Hand-over after the colliery visit. The buyer is a contractor who fits out each rig for one mine's roadway; he expects 30 a year. He wants a crawler roof and rib bolter: four roof drills and four rib drills on a lifting platform, with a temporary roof support and a canopy.

**The site**
- Roadways are 4.2 m wide and 2.7 to 3.3 m high, with rows of bolts 1 m apart.
- On the way in, nothing may exceed 2.7 m wide, 2.4 m high, 5.4 m long or 17 t.
- The floor is soft: mean ground pressure up to 100 kPa. Slopes reach 15 degrees; travel at 15 m/min on the level.
- Gassy coal, wet and dirty. Electrics to IEC 60079, group I. Supply is 1,140 V for one 75 kW motor; flushing water arrives at 0.6 MPa.

**Drilling**
- Outermost upright roof bolts at least 3.0 m apart.
- One feed stroke of 1.2 m in the roof and 0.8 m in the ribs.
- Four roof drills working together at 250 r/min, each able to give 250 N m and 12 kN at the bit.
- The mine keeps its 19 mm hexagon drill steel, 26 mm couplings and 58 mm nut sockets.

**People and rock**
- The platform carries 500 kg of crew and bolts.
- The canopy holds 100 kN of loose rock spread over it, the temporary support 50 kN.
- No operator's seat may be under open, unbolted roof.

His fitters change units underground with hand tools. It is a middle-priced machine: cost matters, but a stopped heading costs him more.

Our trade is welded plate machinery. Thirty a year pays for no patterns or dies, and our lathe takes shafts up to about a metre.

The designer's answer:

**Low on the way in, high at the face**

The rig must pass at 2.4 m and then bolt at 3.3 m. Masts on a platform fixed at travelling height would end at 2,736 mm with their jacks right out, so the platform has to rise. I give it 1,000 mm of lift. The top plates then reach from 1,936 to 3,736 mm, and the roof support reaches 3,657 mm.

The drills and the support work ahead of the tracks, and that sets the load case. Take 100 kN of rock over the canopy's posts and 50 kN on the support. Moments about the rear legs give (100 × 1.44 + 50 × 2.575) / 1.285 = 212 kN on the front pair. That is more than the rock weighs, so the rear pair is pulled with 62 kN.

**Four legs, two of them pulled**

A scissor lift would need arms about 2 m long. Folded into the 525 mm between deck and platform they lie at 15 degrees, and the arm forces are nearly four times the load. Four upright two-stage cylinders take the load directly. Two folding linkages on 50.8 mm pins take the side loads.

With drills, jacks and weight added, I estimate 227 kN on a front leg. Its 115 mm stage yields at 25 MPa × 10,387 mm² = 260 kN. The same load over the 80 mm upper stage would be 45 MPa, so a bottom valve locks that stage.

The rear legs hang on the oil round their rods. A 70 mm rod, as in front, leaves 1,178 mm², good for 29 kN at 25 MPa: less than the 31 kN from rock alone. The rear rods are therefore 45 mm, and those legs hold 82 kN.

Two floor jacks at the nose, 215 mm ahead of the front idlers' axles, move the tipping line forward. Each yields at 196 kN.

**Spreading four drills over three metres**

The inner masts stand 290 mm either side of the middle. The outer ones slide 800 mm, from 860 to 1,660 mm. Each slide tube is 1,498 mm long in a beam of 1,240 mm, so the two can't share one line. I lay two beam tubes one over the other.

Right out, a mast loads its slide with about 39 kN: 14 from the jack, 21 from the feed at full pressure and 4 of weight. At 0.98 m from the mouth that is 38 kN m. The 127 × 15.9 mm tube has a section modulus of 216 cm³, so it bends at 176 MPa; twist brings my estimate to 195 MPa. Where the rock is so near that the feed presses on the top plate as well, I estimate 245. Bronze pads at the mouth and a bronze shoe at the tail carry it.

Each mast rolls on a bought worm slew drive that locks itself and has its own ball race. A 0.38 t mast with its centre of mass half a metre off needs 1.9 kN m; the drive gives 4.5. In a rib the feed's 21 kN acts 198 mm off the roll axis, and the worm, rated at 6.5 kN m, holds those 4.2. Roof masts also tilt 10 degrees each way. The jack's 14 kN acts 240 mm from the tilt axis and asks 3.4 kN m; weight and feed add about 1. All of it pushes the 50 mm tilt cylinder, which on its 200 mm lever gives 6 kN m that way at 16 MPa.

**A long feed in a short mast**

A closed roof mast is 1,366 mm long. A plain cylinder with 1,350 mm of stroke wouldn't fit once it has a piston and a gland. A 700 mm cylinder lifts a carriage instead, and leaf chains move the drill head twice as far.

The chains also halve the force. The cylinder works at 34 kN, so 17 kN reaches the head; after friction and weight I expect 14 kN at the bit. Even the 21 kN peak leaves a factor of three on chain that breaks at 67 kN.

A 160 mL orbital motor turns the spindle directly and gives 300 N m at 14 MPa. Two tapered roller bearings take the thrust, so the motor's shaft doesn't. Two C45 jaws under the top plate close to a 23.5 mm bush: the steel turns in it, and a 26 mm coupling hangs on it. Their hardening has yet to be specified.

**Holding rock over people**

The support's 1,900 mm bar rocks 15 degrees each way, so both arms meet an uneven roof. Its cylinder yields at 26 MPa × 1,963 mm² = 51 kN. Loaded at the tips, the bar then sees about 790 MPa at its screw holes. Structural steel would bend, so the bar is solid 450 HB wear steel.

The canopy stands on two telescoping box posts, which take the bending while the cylinders inside only push. They yield at 2 × 19 MPa × 3,117 mm² = 118 kN.

The operators sit at the canopy's rear edge. New holes are 1,015 mm ahead of the seats' front edges, so with rows 1 m apart the seats are just under bolted roof. A canopy that ended 300 mm behind its posts would leave a strip 85 mm deep open over the rear row of levers, where rock could fall on an operator's hands. Its roof therefore runs 200 mm further back, 115 mm past the bolts. Spread rock then lies 100 mm behind the posts. That eases the front legs and gives each post 50 kN × 0.1 m = 5 kN m, where it can take 15 at 100 MPa. The 230 mm of plate behind the rear tube bend at 144 MPa. The roof reaches 100 mm over the seats, so nobody may sit there while it is lowered. Yet its levers are at those seats: they must move out of reach from there, and in the model they haven't.

**Tracks and power**

Shoes 400 mm wide on a 2,228 mm wheelbase give 147 kN / 1.78 m² = 83 kPa. A 15 degree slope asks 38 kN, and rolling perhaps 15 more. The drives pull 2 × 37 kN continuously.

Motor and pump lie across the rear deck. End to end they are longer than the 1,000 mm housing is deep, so lengthwise they would stretch the rig.

The pump gives 145 mL × 1,480 r/min = 215 L/min. Four spindles at 300 r/min take 192 and their feeds about 10. Roof and rib drills therefore take turns. The mine's water cools the oil, and a booster then raises it to 1.2 MPa for flushing.

**Plate, shaft and bronze**

At 30 a year nearly everything is S355 plate, plasma-cut in a few shared thicknesses, welded, and bored after welding so that pins line up. Most thin covers are laser-cut from S235, some of them folded. Most link pins and guide rods are bought chromed shaft, faced and tapped on the lathe. The 1,130 mm mast rods don't fit it, so they are sawn and keep square ends. Masts, side shifts and posts run in bronze that can be replaced; walkways and canopy wings slide steel on steel.

Cylinders, jack feet, slew drives, travel drives, rollers, chain, valves and nearly all electrical units are bought.

**Lines that follow the lift**

Hoses and cables climb to the platform in free loops behind the rear linkage, long enough for the whole lift. Each mast gathers nine lines at a ported block, so only those and the hoses of its roll and tilt drives have to be undone to take it off. The starter box has a separate chamber for the incoming supply, and wide ground joints as flame paths.

**Building and changing units**

The chassis is welded first. Tracks, jacks, legs and linkages follow, then the power pack and platform. Walkways and side shifts slide in from the sides. Masts are built on a bench and hung complete, and the canopy goes on after them. Tracks, masts and power pack are bolted on, so fitters can change them with hand tools and a hoist.

**Against the brief**

- Travelling size: met. Width is 2,452 mm with the walkways in, height 2,179 mm over the steelwork, length about 4.82 m. The roof drills' slack jaw hoses have to be tied down for it.
- Mass: about 15 t by estimate; to be weighed. Ground pressure, 83 kPa, is met at that mass while travelling. When drilling it is missed. This floor is soft and the jacks guard against tipping, but on rigid 180 mm feet they would press with 8 MPa. Their feet therefore tilt to lie flat and are 340 mm across, all that the tracks leave room for. Those still press with 196 kN / 0.091 m² = 2.2 MPa, so the rig must also carry boards. Their area is 196 kN over the floor's strength, which has to be measured in the mine; at 100 kPa it would be 2 m² a jack. The model that follows has no boards, and no rig may be released without them.
- Travel: 19.6 m/min, met. Pull on the slope is met by calculation; braking there is to be tested.
- Roadway: met. The support, the shortest reach upwards, gets to 3,657 mm; the rib drills' pads reach 2,299 mm from the middle.
- Bolt spread: met, 3,320 mm.
- Feed stroke: met, 1,350 mm in the roof with the support right out, and 940 mm in level rib holes.
- Four drills together: met by calculation. At 250 r/min they take 160 L/min and their feeds 10, which leaves 45 for booster and leakage; torque is 300 N m. Thrust, about 14 kN, is to be tested.
- Drill steel, couplings and sockets: met by a 19.2 mm hexagon in the chuck, the 23.5 mm bush and a 60 mm hole in the top plate.
- Platform load: met by the lift, whose upper stages raise 4 × 5,027 mm² × 18 MPa = 362 kN, where the whole rig weighs 147; floor stiffness is to be tested.
- Canopy: met for spread rock, 118 kN. Rock piled at one end makes that post yield and sink. Operators reach under it, so they must let go and get clear as soon as it sinks. The brief asks for spread rock only, and a stronger post wouldn't carry a pile: with 100 kN over one post, 476 mm off the middle, the front leg on that side, 860 mm from the other, would bear 227 + 100 × 1.44 / 1.285 × 476 / 860 = 289 kN, and it yields at 260. Whether rock can pile up there must be asked of the buyer; if so, posts and front legs must grow.
- Support: not shown yet. The cylinder yields at 51 kN, but it also bears the post and the 58 kg bar, and its valve has a tolerance. The valve must yield higher, with bar, nose and tilt cylinder worked out again. With the column right out and tilted 8 degrees forward, 50 kN straight down would put about 75 kN on a tilt cylinder good for 41. A nose on each support arm therefore stops the column upright, and the two take 51 × 125 / 185 = 34 kN there. The column can only lean back; at 8 degrees 50 kN then pulls the cylinder with 25 kN, and it holds 28.
- Seats under bolted roof: met with 15 mm to spare, 115 with the canopy's cover, so the rig must be placed with care. Tilted 10 degrees back, though, the drills bore 1,577 × tan 10° = 278 mm nearer and leave the seats under open roof: missed. The tilt needs a stop at 4 degrees back, which the model lacks.
- Supply: met, one 75 kW motor at 1,140 V. Flameproofing is to be tested and certified.
- Flushing, and changing units with hand tools: to be tested.
- Price: not costed; that must be done before release.

Two more points remain. With the support set, the roof is at most 1,415 mm above the platform floor, so the roof drills' operators work seated, and those at the rib drills' desks, which have no seats, must crouch. That stays open: those desks need seats. And the platform's spines are notched for the walkways: I estimate a peak of 337 MPa there under full rock load. In S355 that would be too near yield with people aboard, so the spines are cut from S690 plate, 690 / 337 = 2.0 times the peak; it costs more and needs preheated welds. That is the first place for strain gauges.

design.py (build123d, millimetres) builds the pieces and their assembly, and ends with product, the parts list, where each made piece names the folder of its shop programs. Its other words: bodies: what moves as one, the first standing still; joins: how the copies of a body hold; joints: a tree, each at 0 in the pose drawn; flexible: thin and springy; stops: copies that meet at the end of a range; loops: pins that close a linkage; couples: gears, screws, belts and cables; springs: their two ends; cables: drawn only; order: each copy with the way it comes from, and how far; show: about six seconds of the product at work; carries: the load of its use; yearly: how many are made in a year; spec: the ratings, loads, sizes and flows of such a product; drives: what moves each axis; tools: tool points with their payload. Part 1 of 7:

FILE: design.py
"""Crawler roof and rib bolter: four roof masts, four rib masts, a temporary roof support and a canopy on a lifting platform."""

import math
from collections import namedtuple

from build123d import *


# ---------------------------------------------------------------- stock and standard sizes
T3, T5, T6, T8, T10, T13, T19, T25, T32, T38 = 3.04, 4.76, 6.35, 7.94, 9.53, 12.7, 19.05, 25.4, 31.75, 38.1
CLEAR = {4: 4.5, 6: 6.6, 8: 9, 10: 11, 12: 13.5, 16: 17.5, 20: 22}  # ISO 273 clearance holes
PITCH = {4: 0.7, 6: 1, 8: 1.25, 10: 1.5, 12: 1.75, 14: 1.5, 16: 2, 20: 2.5, 22: 1.5, 32: 1.5}  # M14 and M22 are ports to ISO 9974
CORE = {4: 3.3, 6: 5, 8: 6.8, 10: 8.5, 12: 10.2, 14: 12.5, 16: 14, 20: 17.5, 22: 20.5, 32: 30.5}  # tap drills
CAP_HEAD = {4: (7, 3), 6: (10, 5), 8: (13, 6), 10: (16, 8), 12: (18, 10), 16: (24, 14), 20: (30, 17)}  # ISO 4762: head, key
HEX_HEAD = {8: (13, 5.3), 10: (16, 6.4), 12: (18, 7.5), 16: (24, 10), 20: (30, 12.5)}  # ISO 4017: flats, height
DOME_HEAD = {4: (7.6, 2.2, 2.5), 8: (14, 4.4, 5)}  # ISO 7380: head, height, key
SUNK_HEAD = 26.88  # ISO 10642 M12
WASHER, SMALL_WASHER = (17, 30, 3), (13, 24, 2.5)  # ISO 7089 M16 and M12
THICK_WASHER = (17, 40, 6)  # DIN 7349 M16
NUT = {12: (18, 10.8), 16: (24, 14.8)}  # ISO 4032: flats, height
PRESS, RUN, CLOSE_IN = 0.09, 0.08, 0.07  # interference of a bush; play of a pin or rod in it; what its bore loses when it is pressed in
FACED = 0.3  # ground off a flame path or a thrust face
GREASE_D = 5
X, Y, Z = Vector(1, 0, 0), Vector(0, 1, 0), Vector(0, 0, 1)
TOOLING_D = 9  # holes that hold a wide plate on the mill
SIDES = {1: "left", -1: "right"}  # as the crew see it, facing the masts
# Bores and threads of welded pieces are finished after welding; those that share a pin, rod or shaft are bored in line.

# ---------------------------------------------------------------- chassis
HULL_X, BELLY_Z, DECK_Z = 565, 195, 525
HULL_IN, UNDER_DECK = HULL_X - T32, DECK_Z - T25
DECK_SEAM, HULL_END, STEP_Y, TAIL_Y = 1150, 2500, 2615, 3650
BODY_X, PACK_Z, SKIRT_Z = 1010, 650, 420
UNDER_PACK = PACK_Z - T38
BULKHEADS = (520, DECK_SEAM, 2100)
NOSE_PORT = (130, 293)
WING_IN, WING_Y = 495, (80, 2570)
WING_BOLTS = [(520, y) for y in (140, 480, 860, 1230, 1800, 2150, 2500)]
WING_TOP = DECK_Z + T25
DECK_HATCH = (0, 2350)  # hoses go down into the hull here
MAIN_VALVE_AT, MAIN_VALVE_BOLT = (0, 2000), 230
LAMP_AT, BOOSTER_AT, STRAINER_AT, STOP_POST_AT = (760, 150), (640, 290), (850, 1150), (900, 480)
STRAINER_BOLT = 80
FOOT_BOLTS = 60  # half the distance between the two bolts of a deck fitting

JACK_X, JACK_Y, JACK_TOP, JACK_FLANGE = 412, -85, 553, 20
JACK_BOLTS = [(x, z) for x in (-84, 84) for z in (240, 290, 340, 390)]

# ---------------------------------------------------------------- tracks
SHOE_W, LINK_PITCH, TEETH, LINKS = 400, 135, 9, 42
PITCH_R = LINK_PITCH / 2 / math.sin(math.pi / TEETH)
SHOE_IN, SHOE_T, GROUSER, RAIL_IN, BUSH_R = 24, 10, 16, 28, 18  # from the pitch line
RAIL_X = (25, 55)
WHEEL_Z = PITCH_R + SHOE_IN + SHOE_T + GROUSER
IDLER_Y, WHEELBASE = 130, (LINKS - TEETH) / 2 * LINK_PITCH
SPROCKET_Y = IDLER_Y + WHEELBASE
RAIL_R = PITCH_R - RAIL_IN
FRAME_X, FRAME_Y, FRAME_Z = 165, (-20, 2050), (55, 400)
FRAME_IN = FRAME_X - T19
ROLLER_R = 60
ROLLERS = [(440 + 305 * k, WHEEL_Z - RAIL_R + ROLLER_R) for k in range(6)] + [(1250, WHEEL_Z + RAIL_R - ROLLER_R)]
HAND_HOLES = ((610, 870), (1720, 2075))
IDLER_TRAVEL = (70, 40)  # forward, to take up more than half a link, and back against the recoil spring
AXLE_FLAT, AXLE_HALF, ROLLER_RAIL_L = 20, FRAME_IN - SMALL_WASHER[2] / 2, 720
MUD_WINDOW = (1380, 1800, 345, FRAME_Z[1] + 50)
PADS_Y, PAD_Z, PAD_SIZE = (740, 1850, 2110), 306, (220, 152.4)
PAD_T = 69.85
PAD_BOLTS = [(y, z) for y in (-75, 75) for z in (-45, 45)]
TRACK_AT = HULL_X + PAD_T + FRAME_X
YOKE_Y, ADJUSTER_Z, ADJUSTER_L, YOKE_X = IDLER_Y + 195, 285, 550, 74.6
WALL_Y = YOKE_Y + T25 + ADJUSTER_L
COVER_Y, COVER_Z = (400, 2030), (75, 385)
COVER_SCREWS = [(y, z) for y in (430, 1130, 2000) for z in (95, 365)]
DRIVE_TOOLING = [(SPROCKET_Y + 120, WHEEL_Z), (SPROCKET_Y - 250, WHEEL_Z - 100), (SPROCKET_Y - 250, WHEEL_Z + 100)]
DRIVE_PILOT, DRIVE_PCD, HUB_D, HUB_PCD = 190, 232, 220, 262

# ---------------------------------------------------------------- lift
LEG_X, LEGS_Y, LEG_D = 430, (315, 1600), 135
LEG_Z, LEG_TOP, TRUNNION_Z, TRUNNION_D = 225, 926, 590, 50
BLOCK_X, BLOCK_BOLT, BLOCK_FOOT = 91, 75, 25
STAGE_STROKE, LIFT_RANGE = 500, (-300, 200)
PLATFORM_Z = 1850
PIN_D, LINK_BUSH_D, CAP_D, CAP_T, GAP, LINK_GAP = 50.8, 60, 80, 12, 0.5, 1
PIN_TAP, ROD_TAP = (16, 28), (12, 26)  # thread and depth in the ends of the link pins and the mast rods
TOP_PIVOT_Z = 1765
Linkage = namedtuple("Linkage", "base top length radius upper_x bend")
FRONT = Linkage((130, 735), (170, TOP_PIVOT_Z), 760, 55, 111, 1)
REAR = Linkage((1380, 630), (1380, TOP_PIVOT_Z), 700, 75, 321, -1)
LANE = T38 + LINK_GAP  # from one link bar to the next
EAR_LANE = (T38 + T25) / 2 + LINK_GAP
NOTCH_X, NOTCH_L, WEB_OFFSET = 215, 340, 55  # the front knee passes through here when the platform is down
KNEE_PCD, BRACE_AT, BRACE_D = 82, 115, 76.2
PEDESTAL_BOLTS = [(x, y) for x in (-165, 165) for y in (85, 185, 285)]
PEDESTAL_TOOLING = [(105, 665), (260, 580)]
REAR_FOOT_X = REAR.upper_x + LANE + EAR_LANE
REAR_FOOT_BOLTS = [(x, y) for x in (-50, 50) for y in (-85, 85)]

# ---------------------------------------------------------------- platform
BED_X, SPINE_X, PLATFORM_END, FLOOR_X, FLOOR_SEAM = 520, 400, 2400, 840, 1050
BED_Z = PLATFORM_Z + T25
SPINE_T, SPINE_RELIEF = T38, 72  # the spines carry the rear legs' pull under the walkways' notch, whose ends are rounded
BEAM, BEAM_WALL, BEAM_X, BEAM_Y, ROLL_Z = 152.4, 9.525, 620, -98, 1880
BEAM_FRONT, BEAM_BACK, FLOOR_Z = BEAM_Y - BEAM / 2, BEAM_Y + BEAM / 2, ROLL_Z + BEAM
SLIDE, SLIDE_WALL, SLIDE_R, SLIDE_X, SLIDE_PLAY = 127, 15.875, 19, (-548, 950), 0.8  # the side shift
SEAM_RELIEF = (10, 2.5)  # radius and depth
SEAT, SEAT_LAND, SEAT_TOOLING, COLLAR_PAD = 240, 10, 100, (126, 9.2)  # the steel ring at a tube's mouth, and width and thickness of its four bronze pads
KEEPER_BOLTS = [(u, v) for u in (-50, 50) for v in (-100, 100)]
SEATS_X = (BEAM_X + T19, BEAM_X + T19 + T38)
TAIL_T, TAIL_SPIGOT, SHOE_SCREW, SHOE_TOOLING, SHIFT_PORT = 16, (104, 12), 39, 56, 27
SLIDE_CHEEK = ((-BEAM / 2, 100), (62, 100), (92, 70), (92, -90), (-40, -230), (-BEAM / 2, -230))  # about the slide's axis
RIBS_Y, HOSE_WAY_Z = (340, 1380, PLATFORM_END - T19 / 2), BED_Z + 55
INNER_X, OUTER_X = 290, 860
MOUNT_W, MOUNT_H = 270, 420
MOUNT_TAPS = (-100, 100)
CONSOLE_W, CONSOLE_D, CONSOLE_H = 240, 180, 540
CONSOLE_ROWS = (25, 163)  # its bolts, from its front; a head that is tilted right back passes 25 ahead of its lid
CONSOLE_BOLTS = [(x, y) for x in MOUNT_TAPS for y in CONSOLE_ROWS]
CONSOLE_Z = ROLL_Z + MOUNT_H / 2 + T10
VALVE_SCREWS = [(x, z) for x in (-45, 45) for z in (70, 480)]
GUARD_X, GUARD_D, GUARD_Z, GUARD_H = (850, 1030), 350, 1960, 480
GUARD_BOLTS = [(x, z) for x in (890, 975) for z in (-45, 45)]
DESK_X, DESK_Y, DESK_POST_L, DESK_BOLT, DESK_STOP, DESK_HOSES = 350, 1600, 600, 230, 295, 270  # a lever desk between each pair of rib masts
DESK_Z, CONSOLE_STOP = FLOOR_Z + T10 + DESK_POST_L + T13, 140
# Each operator sits behind a canopy post, under the last row of bolts, with the knees under a desk; x and y from the middle of the post's back
STATION_H, STATION_X, STATION_D, STATION_STOP = 570, (-240, 300), 325, (268, 265)
LEVER_PITCH, LEVER_Y, LEVER_H, LEVER_BOLTS = 76, 182, 140, [(x, y) for x in (-150, 150) for y in (62, 302)]
ENABLE_AT = (0, LEVER_Y + LEVER_PITCH)
GUARD_RAIL, GUARD_RAIL_Y, GUARD_RAIL_D, GUARD_RAIL_R = (220, 145), (25, 330), 19.05, 40  # half its width and its height
CREW_SEAT_Y, CREW_SEAT_H, CREW_SEAT_BOLTS = 730, 330, [(x, y) for x in (-55, 55) for y in (-55, 55)]
WALK_Y, WALK_W, WALK_H, WALK_X, WALK_RAM_Y = 800, 400, 72, (650, 1700), 60
TRACKWAY = (38.1, 82.55, 2000)  # flange, height, length
WALK_Z = FLOOR_Z - TRACKWAY[1] / 2
SOCKET, SOCKET_H = 63.5, 125
POST_X, POST_Y, CANOPY_Z = SPINE_X + BEAM / 2, 160, 3339
SLEEVE_Z, CANOPY_POST_L, POST_HOSE = (1815, 2763), 950, 125  # the canopy's box posts; the front link's top pin goes in under them
CANOPY_TUBE, CANOPY_WALL, CANOPY_X, CANOPY_Y, WING_TUBE, CANOPY_END = 101.6, T8, 760, 235, 82.55, 870
WING_RAM_Y, WING_RAM_Z = 150, -82
WING_ROOF = (360, CANOPY_TUBE - T38 - 2, 810)  # width, depth and length; it slides under the roof, between the tubes
LAMP_X, LAMP_Y, LAMP_SCREW, LAMP_H = 135, -345, 20, 58
SENSOR_AT = (150, 322)

# ---------------------------------------------------------------- temporary roof support
COLUMN_Y, COLUMN, COLUMN_Z, COLUMN_IN = -975, 114.3, (1383, 2410), 95.25
COLUMN_BANDS, COLUMN_FLANGE, COLUMN_SCREW, COLUMN_SHOE_SCREW = (1510, 1930), 152, 64, 32
COLUMN_HOLES = [1600 + 100 * k for k in range(8)]
POST_Z, COLUMN_PORT = (1424, 2452), 21
BAR = (76.2, 50.8, 1900)
BAR_BOLT, ROCKER_SPRING = 100, (5, 36, 12, 150)  # wire, outside, coils and free length of the springs that level the bar
ROCKER_H, HEAD_RISE, ROCKER_R, EAR_TOP, ROCK = 64, 52, 45, 40, 15  # the bar's pin over the post's cap and under the head; how far the bar rocks
ROCKER_Z = POST_Z[1] + T19 + ROCKER_H
SUPPORT_PIVOT, SUPPORT_RAM_Z, SUPPORT_EYE = (-850, 1700), 1455, 62
SUPPORT_TOOLING = [(-760, 1700), (-330, 1880)]
SUPPORT_ARM_X = T38 / 2 + LINK_GAP + T19 / 2

# ---------------------------------------------------------------- masts: z along the mast from its tilt axis, y from the jack toward the drill
MAST_Y = -735
ROD_D, ROD_L, SOCKET_DEPTH, BUSH_D, BUSH_L = 31.75, 1130, 5, 38, 30
MAST_IN, WEB_Y, MAST_BACK, MAST_Z, FOOT_Z = 84, 38, 126, (-510, 700), -445
MAST_X = MAST_IN + T19
JACK_ROD_X, HEAD_ROD_X, FEED_RAM_Y, HEAD_ROD_Y, HEAD_FRONT, DRILL_Y = 65, 56, 90, 173, 147, 280
CHAIN_W, CHAIN_T, TREAD_D = 28, 12, 64  # leaf chain LH0866 to ISO 4347, 12.7 pitch, on a tread of five pitches
SHEAVE_Y, SHEAVE_R = HEAD_ROD_Y, (TREAD_D + CHAIN_T) / 2
INNER_RUN, OUTER_RUN = SHEAVE_Y - SHEAVE_R, SHEAVE_Y + SHEAVE_R
MAST_TOP_Z = MAST_Z[1] - T25
GIB_Y, GIB_L, GIB_PLAY = 104, 1115, 0.4  # the feed rails inside the mast
GIB_FIRST, GIB_ROWS = -410, ((8, 150), (7, 140))  # count and pitch of their screws on a roof mast and on a rib mast
GIB_SHOE_X, GIB_SHOE_SCREWS, GIB_SHOE_TOOLING = 57, [(-11, -26), (-11, 26)], [(-12, -8), (-12, 8)]
GIB_SHOE_IN, GIB_SHOE_HALF, BRACKET_Z = 34, 36, -72  # the upper shoes stand 375 over the lower ones
GUIDE = (63.5, 69.85, 140)
TOP_Z, TOP_X, TOP_Y, BOSS_H = 1573, 97, (-38, 345), 25
PAD_Y, ROOF_PAD, RIB_PAD = 55, (60.325, 50.8), (60.325, 101.6)
JACK_STROKE, FEED_STROKE, RIB_CUT = 800, 700, 220  # a rib mast is shorter by RIB_CUT
RIB_JACK_STROKE, RIB_ROD_L, RIB_ROLL = 730, 960, (0, 110)  # its pad reaches 2299 from the middle
CARRIAGE_Z, CARRIAGE_END, CARRIAGE_NOSE, CHEEK_H, CHEEK_W = -415, 222, (63, 52.5), 86, 50
BACKBONE_Y, BACKBONE_BOLT, CHAIN_WAY, CHAIN_EYE, TAKE_UP, ADJUSTER_STEM = (MAST_BACK + 2, 230), 210, 17, 28, 28, 75
MIDDLE_Z = CARRIAGE_Z + T32 + CHEEK_H
HEAD_Z, HEAD_X, HEAD_H = MIDDLE_Z + T32, 82, 160
CARRIAGE_TOP = HEAD_Z + HEAD_H + FEED_STROKE
BUFFER_TOP, BUFFER_HEX, BUFFER_STUD = CARRIAGE_TOP + T32 + 15, 41.275, 22
ANCHOR_Z, ANCHOR_X, ANCHOR_SLOT = (520, 580), 32, 20
BARREL_SCREWS = [(x, 140) for x in (-14, 14)]
HOSE_BLOCK_Z, HOSE_BLOCK_H, HOSE_BLOCK_W, HOSE_BLOCK_SCREWS = 557, 285, 101.6, [(72, -128), (72, 128)]
# the nine lines of a mast: thread, bore, and where they lie in the hose block
HOSE_PORTS = {"jaws": (14, 8.5, (104, 80)), "water": (14, 8.5, (56,)), "motor": (22, 15, (28, -5)), "feed": (14, 8.5, (-33, -57)), "jack": (14, 8.5, (-81, -105))}
PORT_DEPTH = 14
FOOT_FRONT, FOOT_VALVE_SCREW, FOOT_MID = -36, 37, FOOT_Z - T38 / 2
GALLERY_D, GALLERY_X, GALLERY_Z, QUILL, ROD_SPIGOT, ROD_STUD = (8.5, 11), 23, 7.5, (12, 10), 25, 23  # the oil ways in the foot
HOUSING_D, HOUSING_H, BEARING = 110, 165, (45, 75, 20, 15.5)  # 32009
BEARINGS_Z, DRAIN_Z, SEALS_Z, WATER_Z, SWIVEL_TOP = (65, 140), 177, (188, 210), 199, 230
SEAL_GROOVE, LIP_SEAL, BANJO_FACE, HOUSING_SPIGOT = (65, 6.5), (68, 8), HOUSING_D / 2 - 3, 5
SEAL_BITE, LIP_BITE = 0.8, 0.3
SHIM, HEAD_NIPPLE_Z = 1, 112
CLIP_Z = BEARINGS_Z[0] - SHIM
JOURNAL_D, CUP_SEAT_D = BEARING[0] + 0.02, BEARING[1] - 0.03  # m5 and N7
NECK_D, FLANGE_Z, FLANGE_D, CHUCK_L, CHUCK_FLANGE = 55, (240, 254), 84, 90, 12
CHUCK_MOUTH, CHUCK_RECESS, SHANK_SEAL = (28, 8), 7, 2
SWIVEL_PCD, CHUCK_PCD, CHUCK_SCREWS, SPIGOT_D, STEEL_HEX = 92, 66, 8, 32, 19.2  # takes 19 mm hexagon drill steel
MOTOR_PILOT, MOTOR_BOLT, MOTOR_FLANGE, MOTOR_SHAFT, KEY_W, KEY_TO, KEY_END = 82.55, 53.2, 18, 25.4, 6.35, 15.6, 53  # SAE A two-bolt flange, 1 inch keyed shaft
JAW_X, JAW_STROKE, JAW_SEAT, JAW_Z, GRIP_D, GRIP_X, GRIP_SCREW = (25.5, 59), 25, 23.5, 28, 54, 77, 37
LIMIT_X, LIMIT_STAND, LIMIT_SCREW, LIMIT_BASE, LIMIT_BODY, LIMIT_TOP, LIMIT_STROKE = 71, 95, 22, 32, 75, 99, 14  # the feed's limit valve on the head
SADDLE_Z, SADDLE_FRONT, SADDLE_X = (-175, 50), -58, MAST_X + T25
SADDLE_MID = sum(SADDLE_Z) / 2
SADDLE_SHIM = 1.52
SIDE_BOLTS = [(82, SADDLE_MID + dz) for dz in (-90, -30, 30, 90)]
FACE_BOLTS = [(x, SADDLE_MID + dz) for x in (-58, 58) for dz in (-82, 0, 82)]
FACE_RIB = 41
TILT_Y, TILT_R, TILT_D, TILT_BUSH_D, TILT_PCD, TILT_PILOT, TILT_HEAD = 295, 100, 110, 124, 82, 60, (150, 16)
BUSH_FLANGE, TILT_FLOAT, ARM_T = 4, 0.05, T38 - 2 * FACED  # flange and thrust washer take the mast's side moment, 21 MPa, before the bore binds
ARM_X = SADDLE_X + TILT_FLOAT + BUSH_FLANGE + ARM_T / 2
HUB_L = ARM_X + ARM_T / 2 + T3 + TILT_FLOAT - SADDLE_X
CHEEK_TOOLING = [(0, -60), (200, -60), (TILT_Y + 75, 0)]
TILT_TOOLING = [(365, z) for z in (-85, 85)]
ROLL_PLATE_Y, TILT_RAM_Z, TILT_RAM_L = 400, -200, 245
CLEVIS_W, CLEVIS_GAP, CLEVIS_PIN, EYE_D = 76.1, 38, 55, 20
CLEVIS_X = SADDLE_X + CLEVIS_W / 2
SLEW_H, SLEW_PCD, SLEW_BORE = 110, 180, 110
SLEW_BOLTS = [(x, z) for x in (-60, 60) for z in (-180, 180)]
RIB_PIVOT = (SIDE_BOLTS[0][0], SADDLE_MID)
RIB_X, RIB_Z, RIB_MASTS_Y = 820, 2230, (1230, 2030)

# ---------------------------------------------------------------- power pack
PACK_Y, PACK_TOP, PACK_SEAM, TUBE = (2650, TAIL_Y), 1810, 1530, 50.8
CORNER_X, CORNER_Y, PACK_MID = BODY_X - T5 - TUBE / 2, (PACK_Y[1] - PACK_Y[0]) / 2 - T5 - TUBE / 2, sum(PACK_Y) / 2
RAIL_Z = PACK_TOP - T5 - TUBE / 2
LOW_SCREWS, HIGH_SCREWS, END_SCREWS, ROOF_SCREWS = (720, 1100, 1490), (1570, 1720), (720, 1100, 1720), (-700, 0, 700)
CORNER_BOLT = 62
VENT_D, VENT_PCD, FRONT_VENT, FRONT_GRILLE, SIDE_VENTS = 230, 206, (640, 1245), (245, 1660), [(2950, 945), (3380, 945)]
HOSE_WINDOW = (115, 285, 680, 885)
MOTOR_AT, MOTOR_H, MOTOR_FEET = (40, 2990), 280, [(x, y) for x in (-190, -558) for y in (-228.5, 228.5)]  # IEC frame 280S
BELL_L, BELL_PCD, PUMP_PCD, PUMP_PILOT = 230, 500, 228.6, 152.4  # SAE D pump flange
TANK_AT, TANK = (-360, 3440), (940, 300, 1000)
TANK_BOLTS = [(x, y) for x in (-512, 512) for y in (-100, 100)]
TANK_FILTER, FILTER_BOLT, TANK_SWITCH, SUCTION, DRAIN = -300, 80, 300, (70, MOTOR_H - T10), (200, 36)
SUCTION_D, SUCTION_L, SUCTION_TURN, PUMP_INLET = 76.2, 75, 30, 170  # 1.1 m/s at full flow, straight and level from the tank to the pump's elbow
SUCTION_WAY = Vector(math.cos(math.radians(SUCTION_TURN)), -math.sin(math.radians(SUCTION_TURN)), 0)
SUCTION_AT = Vector(TANK_AT[0] + TANK[0] / 2, TANK_AT[1] - TANK[1] / 2 + SUCTION[0], PACK_Z + MOTOR_H)
SUCTION_RUN = (MOTOR_AT[1] + PUMP_INLET - SUCTION_AT.Y) / SUCTION_WAY.Y
SUCTION_FLANGE, SUCTION_BOLTS = (146, 124), [(x, y) for x in (-53.2, 53.2) for y in (-30.95, 30.95)]  # SAE 3 inch flange to ISO 6162-1
COCK_L, HOSE_TAIL, HOSE_BORE, HOSE_D, CLAMP_W, CLAMPS = 36, 95, 76, 90, 25, (8, 42)
HOSE_SPAN = (SUCTION_L + T19 + COCK_L + 5, SUCTION_RUN - 20)
BAFFLE_X, BAFFLE_H, MANHOLE_X, MANHOLE_D, MANHOLE_PCD = -150, 700, 30, 180, 220
CASE_DRAINS = [(420 - 60 * k, -80) for k in range(3)]  # ports for the pump and the two travel motors
COOLER_AT = (700, 2805)
STARTER_AT, STARTER = (590, 3320), (560, 230, 1020)
LID_Y = STARTER[1] + T32 - FACED
LID_FACE = LID_Y + T32 - FACED
STARTER_BOLTS = [(x, y) for x in (-305, 305) for y in (50, 190)]
LID_SCREWS = [(122.5 * i, 50 + 107.5 * k) for i in range(-2, 3) for k in range(7) if abs(i) == 2 or k in (0, 6)]
LID_Z, PARTITION_Z, LINE_COVER, FLAME_PATH = (30, 715), 710, (35, 720, 1030), (55, 42)  # the line cover's inner, lower and upper edge; the joints' width at the sides and the ends
LINE_SCREWS = [(122.5 * i, 740 + 135 * k) for i in (-2, -1, 0) for k in range(3) if (i, k) != (-1, 1)]
HINGE_OUT, HINGES_Z, BUSHING_AT = 36, (150, 550), (-140, 145)
HANDLE_L, HANDLE_W, HANDLE_ON, HANDLE_GAP, HANDLE_SQUARE, HANDLE_GRIP, PADLOCK_AT = 260, 36, 300, 14, 14, (19.05, 85), 70
GEAR_AT = {"Isolator": (-140, 875), "Fuse base": (-140, 560), "Contactor": (-140, 250), "Transformer": (130, 220), "Barrier": (130, 410)}
BOARD_AT, BOARD, BOARD_HOLES, STANDOFF = (130, 540), (120, 80), [(x, y) for x in (-54, 0, 54) for y in (-34, 34)], 10
TERMINALS = {"contactor": (-38, -30), "start": (-18, -30), "lamps": (18, -30), "supply": (38, -30), "motor": (-38, 30), "oil": (-18, 30), "stop": (18, 30)}  # across and up from the board's middle
START_AT, SWITCH_SHAFT, THERMOSTAT_X = (0, 380), 19.85, -340
SIGNALS_AT, EARTH_INSIDE, EARTH_OUTSIDE, EARTH_DECK = (3, 14), ((-45, 960), (0, 640)), (-305, 120), (200, 3540)
SOCKET_AT = (910, 535)
GLANDS = [(120, z) for z in (70, 230, 380, 650, 985)]
LADDER_X, LADDER_Y, LADDER_Z, LADDER_ARMS, RUNG_D = 1130, (3130, 3530), (110, 1820), (520, 1400), 25.4
RUNGS = [170 + 300 * k for k in range(6)]
LADDER_BOLTS = (3200, 3460)

Ram = namedtuple("Ram", "barrel bore rod length stroke out reach thread")
PISTON, GLAND = 30, 35
FLOOR_RAM = Ram(118, 100, 70, 378, 280, 0, 408, 20)
SHIFT_RAM = Ram(73, 63, 40, 1480, 800, 0, BEAM_X + SLIDE_X[1], 20)
WALK_RAM = Ram(50, 40, 28, 1080, 550, 550, WALK_X[1] - T19 / 2, 16)
CANOPY_RAM = Ram(73, 63, 45, 965, 750, 450, CANOPY_Z - CANOPY_TUBE / 2 - SLEEVE_Z[0], 20)
WING_RAM = Ram(50, 40, 28, 780, 450, 0, CANOPY_END - T19 / 2, 16)
SUPPORT_RAM = Ram(60, 50, 36, 1040, 800, 0, POST_Z[1] - COLUMN_Z[0], 16)
JACK_RAM = Ram(50.8, 40, 28, ROD_L + T25 - SOCKET_DEPTH, JACK_STROKE, JACK_STROKE, TOP_Z - FOOT_Z, 16)
RIB_JACK_RAM = JACK_RAM._replace(length=JACK_RAM.length - ROD_L + RIB_ROD_L, stroke=RIB_JACK_STROKE, out=0, reach=JACK_RAM.reach - JACK_STROKE - RIB_CUT)
FEED_RAM = Ram(65, 55, 32, 840, FEED_STROKE, 0, 855, 16)
RIB_FEED_RAM = FEED_RAM._replace(length=FEED_RAM.length - RIB_CUT, stroke=FEED_STROKE - RIB_CUT, reach=FEED_RAM.reach - RIB_CUT)
FEED_FLANGE = CARRIAGE_Z - FOOT_Z - (FEED_RAM.reach - FEED_RAM.length)


# ---------------------------------------------------------------- features
def rect(u0, u1, v0, v1, radius=0, mode=Mode.ADD):
    with Locations(((u0 + u1) / 2, (v0 + v1) / 2)):
        if radius:
            RectangleRounded(abs(u1 - u0), abs(v1 - v0), radius, mode=mode)
        else:
            Rectangle(abs(u1 - u0), abs(v1 - v0), mode=mode)


def window(u0, u1, v0, v1, radius=0):
    rect(u0, u1, v0, v1, radius, Mode.SUBTRACT)


def outline(*points, mode=Mode.ADD):
    turning = sum(a[0] * b[1] - a[1] * b[0] for a, b in zip(points, points[1:] + points[:1]))
    Polygon(*(points if turning > 0 else points[::-1]), align=None, mode=mode)


def mirrored(*half):
    """The points of an outline that is symmetric about its upright axis."""
    return (*half, *((-u, v) for u, v in half[::-1]))


def disc(at, d):
    with Locations(at):
        Circle(d / 2)


def holes(d, points):
    with Locations(*points):
        Circle(d / 2, mode=Mode.SUBTRACT)


def slots(length, width, points, angle=0):
    with Locations(*points):
        SlotOverall(length, width, rotation=angle, mode=Mode.SUBTRACT)


def circle_of(count, pcd, centre=(0, 0), first=0.5):
    turns = [2 * math.pi * (k + first) / count for k in range(count)]
    return [(centre[0] + pcd / 2 * math.cos(a), centre[1] + pcd / 2 * math.sin(a)) for a in turns]


def moved(points, by):
    return [(u + by[0], v + by[1]) for u, v in points]


def both(points):
    return [(s * u, v) for s in SIDES for u, v in points]


def aim(at, way, across=None):
    """The place of a piece whose own z points along way."""
    return Location(Plane(Vector(at), across or (Y if abs(way.X) > 0.9 else X), way))


def rod(at, way, d, length, mode=Mode.ADD):
    with Locations(aim(at, way)):
        Cylinder(d / 2, length, align=(Align.CENTER, Align.CENTER, Align.MIN), mode=mode)


def bore(at, way, d, depth):
    rod(at, way, d, depth, Mode.SUBTRACT)


def tapped(at, way, d, depth):
    """A blind thread, and the core hole that runs on under it."""
    bore(at, way, d, depth)
    bore(at, way, CORE[d], depth + 3 * PITCH[d])


def grease_way(at, way, depth):
    """The thread of a grease nipple or plug, and the hole that leads on from it."""
    bore(at, way, 8, 10)
    bore(at, way, CORE[8], depth)


def block(x0, x1, y0, y1, z0, z1, mode=Mode.ADD):
    with Locations(((x0 + x1) / 2, (y0 + y1) / 2, (z0 + z1) / 2)):
        Box(abs(x1 - x0), abs(y1 - y0), abs(z1 - z0), mode=mode)


def hexagon(flats, mode=Mode.ADD):
    RegularPolygon(flats / 2, 6, major_radius=False, mode=mode)


def box_section(w, h, wall, radius):
    rect(-w / 2, w / 2, -h / 2, h / 2, radius)
    window(wall - w / 2, w / 2 - wall, wall - h / 2, h / 2 - wall, max(radius - wall, 0))


def channel_section(width, depth, t, radius):
    """Sheet folded to a U: the web's outer face lies on v = 0, the legs rise to depth."""
    rect(-width / 2, width / 2, 0, 2 * depth, radius + t)
    window(t - width / 2, width / 2 - t, t, 2 * depth - t, radius)
    window(-width, width, depth, 3 * depth)


def sleeve(inside, outside, z0, z1, lead=0.5):
    """Half the section of a ring with a lead-in at every edge."""
    a, b = inside / 2, outside / 2
    outline((a + lead, z0), (b - lead, z0), (b, z0 + lead), (b, z1 - lead), (b - lead, z1), (a + lead, z1), (a, z1 - lead), (a, z0 + lead))


def knee_of(linkage):
    (y0, z0), (y1, z1) = linkage.base, linkage.top
    span = math.hypot(y1 - y0, z1 - z0)
    out = linkage.bend * math.sqrt(linkage.length ** 2 - span ** 2 / 4) / span
    return (y0 + y1) / 2 + out * (z1 - z0), (z0 + z1) / 2 - out * (y1 - y0)


# ================================================================ chassis
def make_nose_plate():
    with BuildPart() as part:
        with BuildSketch(Plane.XZ):
            rect(-HULL_X, HULL_X, BELLY_Z, UNDER_DECK)
            window(-85, 85, 380, 468, 15)
            holes(32, both([NOSE_PORT]))
            holes(16, both(moved(JACK_BOLTS, (JACK_X, 0))))
        extrude(amount=T25 / 2, both=True)
    return part.part


def make_hull_side():
    with BuildPart() as part:
        with BuildSketch(Plane.YZ):
            rect(T25, HULL_END, BELLY_Z, UNDER_DECK)
            slots(400, DRIVE_PILOT + 16, [(SPROCKET_Y, WHEEL_Z - 97)], 90)  # clears the travel motor
            holes(CLEAR[20], [p for y in PADS_Y for p in moved(PAD_BOLTS, (y, PAD_Z))])
        extrude(amount=T32 / 2, both=True)
    return part.part


def make_tail_side():
    with BuildPart() as part:
        with BuildSketch(Plane.YZ):
            outline((HULL_END, BELLY_Z), (2750, BELLY_Z), (TAIL_Y - T38, SKIRT_Z), (TAIL_Y - T38, UNDER_PACK), (STEP_Y + T25, UNDER_PACK), (STEP_Y + T25, UNDER_DECK), (HULL_END, UNDER_DECK))
        extrude(amount=T32 / 2, both=True)
    return part.part


def make_belly_plate():
    with BuildPart() as part:
        with BuildSketch():
            rect(-HULL_IN, HULL_IN, T25, BULKHEADS[-1] + 50)
            for span in HAND_HOLES:
                window(-330, 330, *span, 50)
        extrude(amount=T25)
    return part.part


def make_bulkhead():
    with BuildPart() as part:
        with BuildSketch(Plane.XZ):
            rect(-HULL_IN, HULL_IN, BELLY_Z + T25, UNDER_DECK)
            window(-220, 220, 265, 440, 50)  # hose way
        extrude(amount=T25 / 2, both=True)
    return part.part


def make_leg_socket():
    """Holds a leg's foot, so that the leg can't swing about its trunnions."""
    with BuildPart() as part:
        with BuildSketch():
            Circle(95)
            holes(LEG_D + 1.5, [(0, 0)])
        extrude(amount=T25)
    return part.part


def leg_holes(y):
    holes(LEG_D + 9, both([(LEG_X, y)]))
    holes(16, both([(LEG_X + dx, y + dy) for dx in (-BLOCK_X, BLOCK_X) for dy in (-BLOCK_BOLT, BLOCK_BOLT)]))


def make_front_deck():
    with BuildPart() as part:
        with BuildSketch():
            rect(-HULL_X, HULL_X, 0, DECK_SEAM)
            leg_holes(LEGS_Y[0])
            holes(16, PEDESTAL_BOLTS + both([p for p in WING_BOLTS if p[1] < DECK_SEAM]))
        extrude(amount=T25)
    return part.part


def make_middle_deck():
    with BuildPart() as part:
        with BuildSketch():
            rect(-HULL_X, HULL_X, DECK_SEAM, STEP_Y)
            leg_holes(LEGS_Y[1])
            holes(16, both(moved(REAR_FOOT_BOLTS, (REAR_FOOT_X, REAR.base[0])) + [p for p in WING_BOLTS if p[1] > DECK_SEAM]))
            holes(12, pair(MAIN_VALVE_AT, MAIN_VALVE_BOLT))
            slots(560, 260, [DECK_HATCH])
        extrude(amount=T25)
    return part.part


def make_step_plate():
    with BuildPart() as part:
        with BuildSketch(Plane.XZ):
            outline(*mirrored((HULL_X, UNDER_DECK), (HULL_X, SKIRT_Z), (BODY_X, SKIRT_Z), (BODY_X, UNDER_PACK)))
        extrude(amount=T25 / 2, both=True)
    return part.part


def make_skirt():
    with BuildPart() as part:
        with BuildSketch(Plane.YZ):
            rect(STEP_Y + T25, TAIL_Y - T38, SKIRT_Z, UNDER_PACK)
            holes(10, [(y, LADDER_ARMS[0]) for y in LADDER_BOLTS])
        extrude(amount=T19 / 2, both=True)
    return part.part


def make_tail_plate():
    with BuildPart() as part:
        with BuildSketch(Plane.XZ):
            rect(-BODY_X, BODY_X, SKIRT_Z, UNDER_PACK)
            holes(80, both([(300, 515)]))  # towing eyes
            holes(12, pair(SOCKET_AT))
        extrude(amount=T38 / 2, both=True)
    return part.part


def corners():
    """The four posts of the power pack's frame, each with the turn that brings its tapped faces outward."""
    return [(sx * CORNER_X, PACK_MID + sy * CORNER_Y, turn) for sx, sy, turn in ((1, 1, 0), (-1, 1, 90), (-1, -1, 180), (1, -1, 270))]


def corner_bolts():
    return [(x - math.copysign(CORNER_BOLT, x), y) for x, y, _ in corners()]


def pair(at, half=FOOT_BOLTS):
    return [(at[0] + dx, at[1]) for dx in (-half, half)]


def strainer_bolts():
    return [(STRAINER_AT[0], STRAINER_AT[1] + dy) for dy in (-STRAINER_BOLT, STRAINER_BOLT)]


def make_rear_deck():
    with BuildPart() as part:
        with BuildSketch():
            rect(-BODY_X, BODY_X, STEP_Y, TAIL_Y)
            holes(20, moved(MOTOR_FEET, MOTOR_AT))
            holes(12, corner_bolts() + moved(TANK_BOLTS, TANK_AT) + moved(STARTER_BOLTS, STARTER_AT) + pair(COOLER_AT))
            holes(8, [EARTH_DECK])
        extrude(amount=T38)
    return part.part


def make_deck_wing():
    with BuildPart() as part:
        with BuildSketch():
            rect(WING_IN, BODY_X, *WING_Y, 15)
            for y in LEGS_Y:
                window(WING_IN - 50, LEG_X + BLOCK_X + 24, y - 110, y + 110, 15)
            holes(CLEAR[16], WING_BOLTS)
            holes(12, pair(BOOSTER_AT) + strainer_bolts() + pair(STOP_POST_AT))
            holes(CLEAR[8], pair(LAMP_AT, LAMP_SCREW))
        extrude(amount=T25 / 2, both=True)
    return part.part


def make_stop_post():
    with BuildPart() as part:
        with BuildSketch():
            box_section(TUBE, TUBE, T8, 12)
        extrude(amount=150)
    return part.part


def make_stop_post_foot():
    with BuildPart() as part:
        with BuildSketch():
            rect(-80, 80, -40, 40, 10)
            holes(CLEAR[12], pair((0, 0)))
        extrude(amount=T10)
    return part.part


def make_tapped_pad():
    with BuildPart() as part:
        with BuildSketch():
            rect(-30, 30, -30, 30, 6)
            holes(16, [(0, 0)])
        extrude(amount=T19)
    return part.part


# ================================================================ track units: x from the middle of the track
def idler_slot():
    forward, back = IDLER_TRAVEL
    slots(PIN_D + forward + back, PIN_D + 1.5, [(IDLER_Y + (back - forward) / 2, WHEEL_Z)])


def track_side(s):
    (y0, y1), (z0, z1) = FRAME_Y, FRAME_Z
    with BuildPart() as part:
        with BuildSketch(Plane.YZ):
            outline((y0, 150), (y0 + 80, z0), (y1, z0), (y1, z1), (y0 + 80, z1), (y0, 345))
            idler_slot()
            window(WALL_Y - 230, WALL_Y + 130, 230, 340, 25)  # reaches the grease valve
            window(*MUD_WINDOW, 15)
            holes(CLEAR[12], ROLLERS)
            holes(8, COVER_SCREWS)
        extrude(amount=T19 / 2, both=True)
        for y, z in ROLLERS:
            with Locations(aim((s * T19 / 2, y, z), s * X)):
                CounterSinkHole(CLEAR[12] / 2, SUNK_HEAD / 2, T19, 90)
    return part.part


def make_left_track_side():
    return track_side(1)


def make_right_track_side():
    return track_side(-1)


def make_track_inner_side():
    (y0, y1), (z0, z1) = FRAME_Y, FRAME_Z
    with BuildPart() as part:
        with BuildSketch(Plane.YZ):
            outline((y0, 150), (y0 + 80, z0), (y1, z0), (y1, z1), (y0 + 80, z1), (y0, 345))
            idler_slot()
            holes(CLEAR[12], ROLLERS)
        extrude(amount=T19 / 2, both=True)
    return part.part


def make_roller_rail():
    """The rig's weight goes through it into the flats of three rollers' axles; their screws only locate them."""
    with BuildPart() as part:
        with BuildSketch(Plane.XZ):
            rect(-T19 / 2, T19 / 2, 0, T38)
        extrude(amount=ROLLER_RAIL_L / 2, both=True)
    return part.part


def make_idler_cap():
    """Covers the slot wherever the idler stands."""
    with BuildPart() as part:
        with BuildSketch():
            RectangleRounded(290, 180, 25)
            holes(CLEAR[16], [(0, 0)])
        extrude(amount=T13)
    return part.part


def make_track_roof():
    with BuildPart() as part:
        with BuildSketch():
            rect(-FRAME_IN, FRAME_IN, YOKE_Y + 40, FRAME_Y[1])
            window(-110, 110, ROLLERS[-1][0] - 90, ROLLERS[-1][0] + 90, 20)
        extrude(amount=T13)
    return part.part


def make_track_wall():
    with BuildPart() as part:
        with BuildSketch(Plane.XZ):
            rect(-FRAME_IN, FRAME_IN, 215, FRAME_Z[1] - T13)
            holes(CLEAR[20], [(0, ADJUSTER_Z)])
        extrude(amount=T25 / 2, both=True)
    return part.part


def make_drive_plate():
    with BuildPart() as part:
        with BuildSketch(Plane.YZ):
            rect(FRAME_Y[1], SPROCKET_Y, WHEEL_Z - 145, WHEEL_Z + 145)
            disc((SPROCKET_Y, WHEEL_Z), 290)
            holes(DRIVE_PILOT, [(SPROCKET_Y, WHEEL_Z)])
            holes(TOOLING_D, DRIVE_TOOLING)
            holes(CLEAR[16], circle_of(8, DRIVE_PCD, (SPROCKET_Y, WHEEL_Z)))
        extrude(amount=T38 / 2, both=True)
    return part.part


def make_track_pad():
    with BuildPart() as part:
        with BuildSketch(Plane.XZ):
            Rectangle(PAD_T, PAD_SIZE[1])
        extrude(amount=PAD_SIZE[0] / 2, both=True)
        for y, z in PAD_BOLTS:
            tapped((-PAD_T / 2, y, z), X, 20, 40)
    return part.part


def make_track_cover():
    with BuildPart() as part:
        with BuildSketch(Plane.YZ):
            rect(*COVER_Y, *COVER_Z, 15)
            window(*MUD_WINDOW, 15)
            holes(CLEAR[8], COVER_SCREWS)
        extrude(amount=T5 / 2, both=True)
    return part.part


def make_sprocket():
    seat = 2 * BUSH_R + 6
    with BuildPart() as part:
        with BuildSketch():
            Circle(PITCH_R + 8)
            with PolarLocations(PITCH_R + seat / 2 - BUSH_R, TEETH):
                Circle(seat / 2, mode=Mode.SUBTRACT)
                outline((-8, -19), (20, -41), (20, 41), (-8, 19), mode=Mode.SUBTRACT)
            holes(HUB_D, [(0, 0)])
            holes(TOOLING_D, circle_of(3, HUB_PCD, first=0))
            holes(CLEAR[16], circle_of(TEETH, HUB_PCD))
        extrude(amount=T38 / 2, both=True)
    return part.part


def make_yoke_arm():
    with BuildPart() as part:
        with BuildSketch(Plane.YZ):
            outline((IDLER_Y, WHEEL_Z - 50), (YOKE_Y, 222), (YOKE_Y, 348), (IDLER_Y, WHEEL_Z + 50))
            disc((IDLER_Y, WHEEL_Z), 104)
            holes(PIN_D + 0.04, [(IDLER_Y, WHEEL_Z)])
        extrude(amount=T38 / 2, both=True)
    return part.part


def make_yoke_back():
    with BuildPart() as part:
        with BuildSketch(Plane.XZ):
            rect(-FRAME_IN + 2, FRAME_IN - 2, 212, 358, 8)
            holes(CLEAR[20], [(0, ADJUSTER_Z)])
        extrude(amount=T25 / 2, both=True)
    return part.part


# ================================================================ lift linkage
def shaft(d, length, thread, depth, lead=1):
    """Chromed shaft, tapped at both ends."""
    with BuildPart() as part:
        with BuildSketch():
            Circle(d / 2)
        extrude(amount=length)
        if lead:
            chamfer(part.edges().filter_by(GeomType.CIRCLE), lead)
        tapped((0, 0, 0), Z, thread, depth)
        tapped((0, 0, length), -Z, thread, depth)
    return part.part


PIN_LENGTHS = {"Idler pin": 2 * (FRAME_X + GAP), "Front link pin": 2 * (FRONT.upper_x + LANE) + T38, "Front top pin": 2 * (FRONT.upper_x + EAR_LANE) + T25,
               "Rear base pin": 2 * REAR_FOOT_X + T25, "Rear top pin": 2 * (REAR.upper_x + EAR_LANE) + T25, "Support pin": 2 * SUPPORT_ARM_X + T19}


def make_idler_pin():
    return shaft(PIN_D, PIN_LENGTHS["Idler pin"], *PIN_TAP)


def make_front_link_pin():
    return shaft(PIN_D, PIN_LENGTHS["Front link pin"], *PIN_TAP)


def make_front_top_pin():
    return shaft(PIN_D, PIN_LENGTHS["Front top pin"], *PIN_TAP)


def make_rear_base_pin():
    return shaft(PIN_D, PIN_LENGTHS["Rear base pin"], *PIN_TAP)


def make_rear_top_pin():
    return shaft(PIN_D, PIN_LENGTHS["Rear top pin"], *PIN_TAP)


def make_support_pin():
    return shaft(PIN_D, PIN_LENGTHS["Support pin"], *PIN_TAP)


def make_pin_cap():
    with BuildPart() as part:
        with BuildSketch(Plane.XZ):
            outline((CLEAR[16] / 2, 0), (CAP_D / 2, 0), (CAP_D / 2, CAP_T - 2), (CAP_D / 2 - 2, CAP_T), (CLEAR[16] / 2, CAP_T))
        revolve(axis=Axis.Z)
    return part.part


def make_link_bush():
    with BuildPart() as part:
        with BuildSketch(Plane.XZ):
            sleeve(PIN_D + RUN + CLOSE_IN, LINK_BUSH_D + PRESS, -T38 / 2, T38 / 2, 1)
        revolve(axis=Axis.Z)
        bore((0, 0, 0), Y, GREASE_D, LINK_BUSH_D)
    return part.part


def make_knee_pin():
    r, length = PIN_D / 2, 2 * T38 + LINK_GAP
    with BuildPart() as part:
        with BuildSketch(Plane.XZ):
            outline((0, -length), (r - 1, -length), (r, 1 - length), (r, 0), (55, 0), (55, CAP_T - 1), (54, CAP_T), (0, CAP_T))
        revolve(axis=Axis.Z)
        for x, y in circle_of(4, KNEE_PCD):
            bore((x, y, 0), Z, CLEAR[12], CAP_T)
    return part.part


def link_bar(linkage, pivot_d, knee_d, knee_taps=False):
    """A link's side bar: its outer pivot at the origin, its knee along y."""
    with BuildPart() as part:
        with BuildSketch(Plane.YZ):
            with Locations((linkage.length / 2, 0)):
                SlotCenterToCenter(linkage.length, 2 * linkage.radius)
            holes(pivot_d, [(0, 0)])
            holes(knee_d, [(linkage.length, 0)])
            if knee_taps:
                holes(12, circle_of(4, KNEE_PCD, (linkage.length, 0)))
        extrude(amount=T38 / 2, both=True)
        for y, d in ((0, pivot_d), (linkage.length, knee_d)):
            if d == LINK_BUSH_D:
                grease_way((0, y, linkage.radius), -Z, linkage.radius)
    return part.part


def make_front_lower_bar():
    return link_bar(FRONT, PIN_D + 0.04, PIN_D + 0.04)


def make_front_upper_bar():
    return link_bar(FRONT, LINK_BUSH_D, LINK_BUSH_D)


def make_rear_lower_bar():
    return link_bar(REAR, LINK_BUSH_D, PIN_D + 0.04, knee_taps=True)


def make_rear_upper_bar():
    return link_bar(REAR, LINK_BUSH_D, LINK_BUSH_D)


def make_link_brace():
    with BuildPart() as part:
        with BuildSketch(Plane.YZ):
            Circle(BRACE_D / 2)
            Circle(BRACE_D / 2 - T13, mode=Mode.SUBTRACT)
        extrude(amount=FRONT.upper_x + LANE - T38 / 2, both=True)
    return part.part


def make_front_link_web():
    half = FRONT.upper_x - T38 / 2
    with BuildPart() as part:
        with BuildSketch():
            rect(-half, half, 50, FRONT.length - 50)
        extrude(amount=T19 / 2, both=True)
    return part.part


def rear_web(half):
    with BuildPart() as part:
        with BuildSketch():
            rect(-half, half, 10, REAR.length - 85)
            window(-NOTCH_X, NOTCH_X, REAR.length - NOTCH_L, REAR.length + 100, 50)
        extrude(amount=T19 / 2, both=True)
    return part.part


def make_rear_lower_web():
    return rear_web(REAR.upper_x + LANE - T38 / 2)


def make_rear_upper_web():
    return rear_web(REAR.upper_x - T38 / 2)

def make_pedestal_foot():
    with BuildPart() as part:
        with BuildSketch():
            rect(-195, 195, 50, 315, 12)
            holes(CLEAR[16], PEDESTAL_BOLTS)
        extrude(amount=T19)
    return part.part


def make_pedestal_side():
    y, z = FRONT.base
    with BuildPart() as part:
        with BuildSketch(Plane.YZ):
            outline((y - 55, DECK_Z + T19), (305, DECK_Z + T19), (305, 590), (y + 55, 670), (y + 55, z), (y - 55, z))
            disc((y, z), 2 * FRONT.radius)
            holes(LINK_BUSH_D, [(y, z)])
            window(120, 190, 575, 640, 15)
            holes(TOOLING_D, PEDESTAL_TOOLING)
        extrude(amount=T38 / 2, both=True)
        grease_way((0, y, z + FRONT.radius), -Z, FRONT.radius)
    return part.part


def make_pedestal_front():
    half = FRONT.upper_x + T38 / 2
    with BuildPart() as part:
        with BuildSketch(Plane.XZ):
            rect(-half, half, DECK_Z + T19, FRONT.base[1])
            window(-45, 45, 565, 655, 12)
        extrude(amount=T19 / 2, both=True)
    return part.part


def make_rear_foot():
    with BuildPart() as part:
        with BuildSketch():
            rect(-75, 75, -110, 110, 12)
            holes(CLEAR[16], REAR_FOOT_BOLTS)
        extrude(amount=T19)
    return part.part


def ear(drop, radius, half):
    """A pivot ear: its pin at the origin, its root drop below."""
    with BuildPart() as part:
        with BuildSketch(Plane.YZ):
            outline(*mirrored((half, -drop), (half, 20 - drop), (radius * 0.8, radius * 0.6)))
            Circle(radius)
            holes(PIN_D + 0.04, [(0, 0)])
        extrude(amount=T25 / 2, both=True)
    return part.part


def make_deck_ear():
    return ear(REAR.base[1] - DECK_Z - T19, 60, 100)


def make_platform_ear():
    return ear(PLATFORM_Z - TOP_PIVOT_Z, 55, 105)


def make_trunnion_block():
    rise = TRUNNION_Z - DECK_Z
    with BuildPart() as part:
        with BuildSketch(Plane.YZ):
            outline(*mirrored((95, 0), (95, BLOCK_FOOT), (56, BLOCK_FOOT), (40, rise + 12)))
            disc((0, rise), 84)
            holes(TRUNNION_D + RUN, [(0, rise)])
        extrude(amount=T38 / 2, both=True)
        for y in (-BLOCK_BOLT, BLOCK_BOLT):
            bore((0, y, 0), Z, CLEAR[16], BLOCK_FOOT)
    return part.part


# ================================================================ power pack housing, tank, starter box and ladder
def make_pack_post():
    with BuildPart() as part:
        with BuildSketch(Plane.XY.offset(PACK_Z + T10)):
            box_section(TUBE, TUBE, T8, 12)
        extrude(amount=PACK_TOP - T5 - PACK_Z - T10)
        for z in LOW_SCREWS + HIGH_SCREWS:
            for way in (X, Y):
                bore(way * (TUBE / 2) + Z * z, -way, 8, T8)
    return part.part


def make_pack_long_rail():
    with BuildPart() as part:
        with BuildSketch(Plane.YZ):
            box_section(TUBE, TUBE, T8, 12)
        extrude(amount=CORNER_X - TUBE / 2, both=True)
        for x in ROOF_SCREWS:
            bore((x, 0, TUBE / 2), -Z, 8, T8)
    return part.part


def make_pack_short_rail():
    with BuildPart() as part:
        with BuildSketch(Plane.XZ):
            box_section(TUBE, TUBE, T8, 12)
        extrude(amount=CORNER_Y - TUBE / 2, both=True)
    return part.part


def make_pack_foot():
    with BuildPart() as part:
        with BuildSketch():
            rect(-CORNER_BOLT - 22, TUBE / 2, -TUBE / 2, TUBE / 2, 5)
            holes(CLEAR[12], [(-CORNER_BOLT, 0)])
        extrude(amount=T10)
    return part.part


def vent_holes(at):
    holes(VENT_PCD - 26, [at])
    holes(4, circle_of(6, VENT_PCD, at))


def make_front_panel():
    with BuildPart() as part:
        with BuildSketch(Plane.XZ):
            rect(-BODY_X, BODY_X, PACK_Z, PACK_TOP - T5)
            holes(CLEAR[8], both([(CORNER_X, z) for z in END_SCREWS]))
            vent_holes(FRONT_VENT)
            window(*HOSE_WINDOW, 12)
            with Locations(FRONT_GRILLE):
                with GridLocations(80, 95, 2, 2):
                    RectangleRounded(70, 85, 6, mode=Mode.SUBTRACT)
            slots(90, 18, both([(480, 1640), (790, 1645), (600, 720), (850, 720)]))
        extrude(amount=T5 / 2, both=True)
    return part.part


def make_rear_panel():
    x = STARTER_AT[0]
    with BuildPart() as part:
        with BuildSketch(Plane.XZ):
            rect(-BODY_X, BODY_X, PACK_Z, PACK_TOP - T5)
            holes(CLEAR[8], both([(CORNER_X, z) for z in END_SCREWS]))
            window(x - 420, x + 355, PACK_Z + LID_Z[0] - 8, PACK_Z + STARTER[2] + 40, 8)  # the starter's lid swings out through here
            slots(160, 18, [(-700 + 250 * i, 1500 + 60 * k) for i in range(4) for k in range(3)])
        extrude(amount=T5 / 2, both=True)
    return part.part


def make_side_panel():
    with BuildPart() as part:
        with BuildSketch(Plane.YZ):
            rect(PACK_Y[0] + T5, PACK_Y[1] - T5, PACK_Z, PACK_SEAM - 2)
            holes(CLEAR[8], [(PACK_MID + s * CORNER_Y, z) for s in SIDES for z in LOW_SCREWS])
            holes(CLEAR[10], [(y, LADDER_ARMS[1]) for y in LADDER_BOLTS])
            for at in SIDE_VENTS:
                vent_holes(at)
        extrude(amount=T5 / 2, both=True)
    return part.part


def make_upper_side_panel():
    with BuildPart() as part:
        with BuildSketch(Plane.YZ):
            rect(PACK_Y[0] + T5, PACK_Y[1] - T5, PACK_SEAM + 2, PACK_TOP - T5)
            holes(CLEAR[8], [(PACK_MID + s * CORNER_Y, z) for s in SIDES for z in HIGH_SCREWS])
            slots(120, 18, [(PACK_MID + dy, 1660) for dy in (-220, 220)])
        extrude(amount=T5 / 2, both=True)
    return part.part


def make_pack_roof():
    with BuildPart() as part:
        with BuildSketch():
            rect(-BODY_X, BODY_X, *PACK_Y)
            holes(CLEAR[8], [(x, PACK_MID + s * CORNER_Y) for s in SIDES for x in ROOF_SCREWS])
            holes(200, [(TANK_AT[0] + TANK_FILTER, TANK_AT[1])])  # the filter lifts out here
            holes(100, [(TANK_AT[0] + TANK_SWITCH, TANK_AT[1])])  # and the level switch here
            slots(160, 10, [(-700 + 190 * i, 2800 + 35 * k) for i in range(4) for k in range(12)])  # lets the motor's warm air out
        extrude(amount=T5)
    return part.part


def make_vent_cover():
    with BuildPart() as part:
        with BuildSketch():
            Circle(VENT_D / 2)
            holes(CLEAR[4], circle_of(6, VENT_PCD))
            for k in range(-3, 4):
                slots(2 * round(math.sqrt(82 ** 2 - (20 * k) ** 2)), 10, [(0, 20 * k)])
        extrude(amount=T3)
    return part.part


def make_ladder_side():
    with BuildPart() as part:
        with BuildSketch(Plane.XZ):
            rect(LADDER_X - 25, LADDER_X + 25, *LADDER_Z, 15)
            for z in LADDER_ARMS:
                rect(BODY_X + T10, LADDER_X, z - 20, z + 20)
        extrude(amount=T13 / 2, both=True)
    return part.part


def make_ladder_rung():
    with BuildPart() as part:
        with BuildSketch(Plane.XZ):
            Circle(RUNG_D / 2)
        extrude(amount=(LADDER_Y[1] - LADDER_Y[0] - T13) / 2, both=True)
    return part.part


def make_ladder_strap():
    with BuildPart() as part:
        with BuildSketch(Plane.YZ):
            rect(LADDER_Y[0] - 20, LADDER_Y[1] + 20, -30, 30, 8)
            holes(CLEAR[10], [(y, 0) for y in LADDER_BOLTS])
        extrude(amount=T10 / 2, both=True)
    return part.part


def make_ladder_backing():
    with BuildPart() as part:
        with BuildSketch(Plane.YZ):
            rect(LADDER_BOLTS[0] - 25, LADDER_BOLTS[1] + 25, -22, 22, 8)
            holes(10, [(y, 0) for y in LADDER_BOLTS])
        extrude(amount=T13 / 2, both=True)
    return part.part


def make_suction_stub():
    with BuildPart() as part:
        with BuildSketch(Plane.XY.offset(SUCTION_L)):
            Circle(SUCTION_D / 2)
            Circle(SUCTION_D / 2 - T6, mode=Mode.SUBTRACT)
        extrude(amount=-2 * SUCTION_L)
        split(bisect_by=Plane.XY.rotated((0, SUCTION_TURN, 0)))
    return part.part


def make_suction_flange():
    with BuildPart() as part:
        with BuildSketch():
            RectangleRounded(*SUCTION_FLANGE, 20)
            holes(SUCTION_D - 2 * T6, [(0, 0)])
            holes(16, SUCTION_BOLTS)
        extrude(amount=T19 - FACED)
    return part.part


def make_tank_base():
    with BuildPart() as part:
        with BuildSketch():
            rect(-TANK[0] / 2 - 62, TANK[0] / 2 + 62, -TANK[1] / 2 - 10, TANK[1] / 2 + 10, 10)
            holes(CLEAR[12], TANK_BOLTS)
        extrude(amount=T10)
    return part.part


def make_tank_shell():
    with BuildPart() as part:
        with BuildSketch():
            channel_section(TANK[0], TANK[1] - T6, T6, 10)
        extrude(amount=TANK[2])
        bore((TANK[0] / 2, *SUCTION), -X, SUCTION_D - 2 * T6, T6)
        bore((TANK[0] / 2, *DRAIN), -X, 18, T6)
    return part.part


def make_tank_back():
    with BuildPart() as part:
        with BuildSketch(Plane.XZ):
            rect(-TANK[0] / 2, TANK[0] / 2, 0, TANK[2])
        extrude(amount=T6 / 2, both=True)
    return part.part


def make_tank_baffle():
    """The returning oil has to climb it, and sheds its air; its cut corners let the tank drain."""
    half = TANK[1] / 2 - T6
    with BuildPart() as part:
        with BuildSketch(Plane.YZ):
            outline(*mirrored((half - 30, 0), (half, 30), (half, BAFFLE_H)))
        extrude(amount=T5 / 2, both=True)
    return part.part
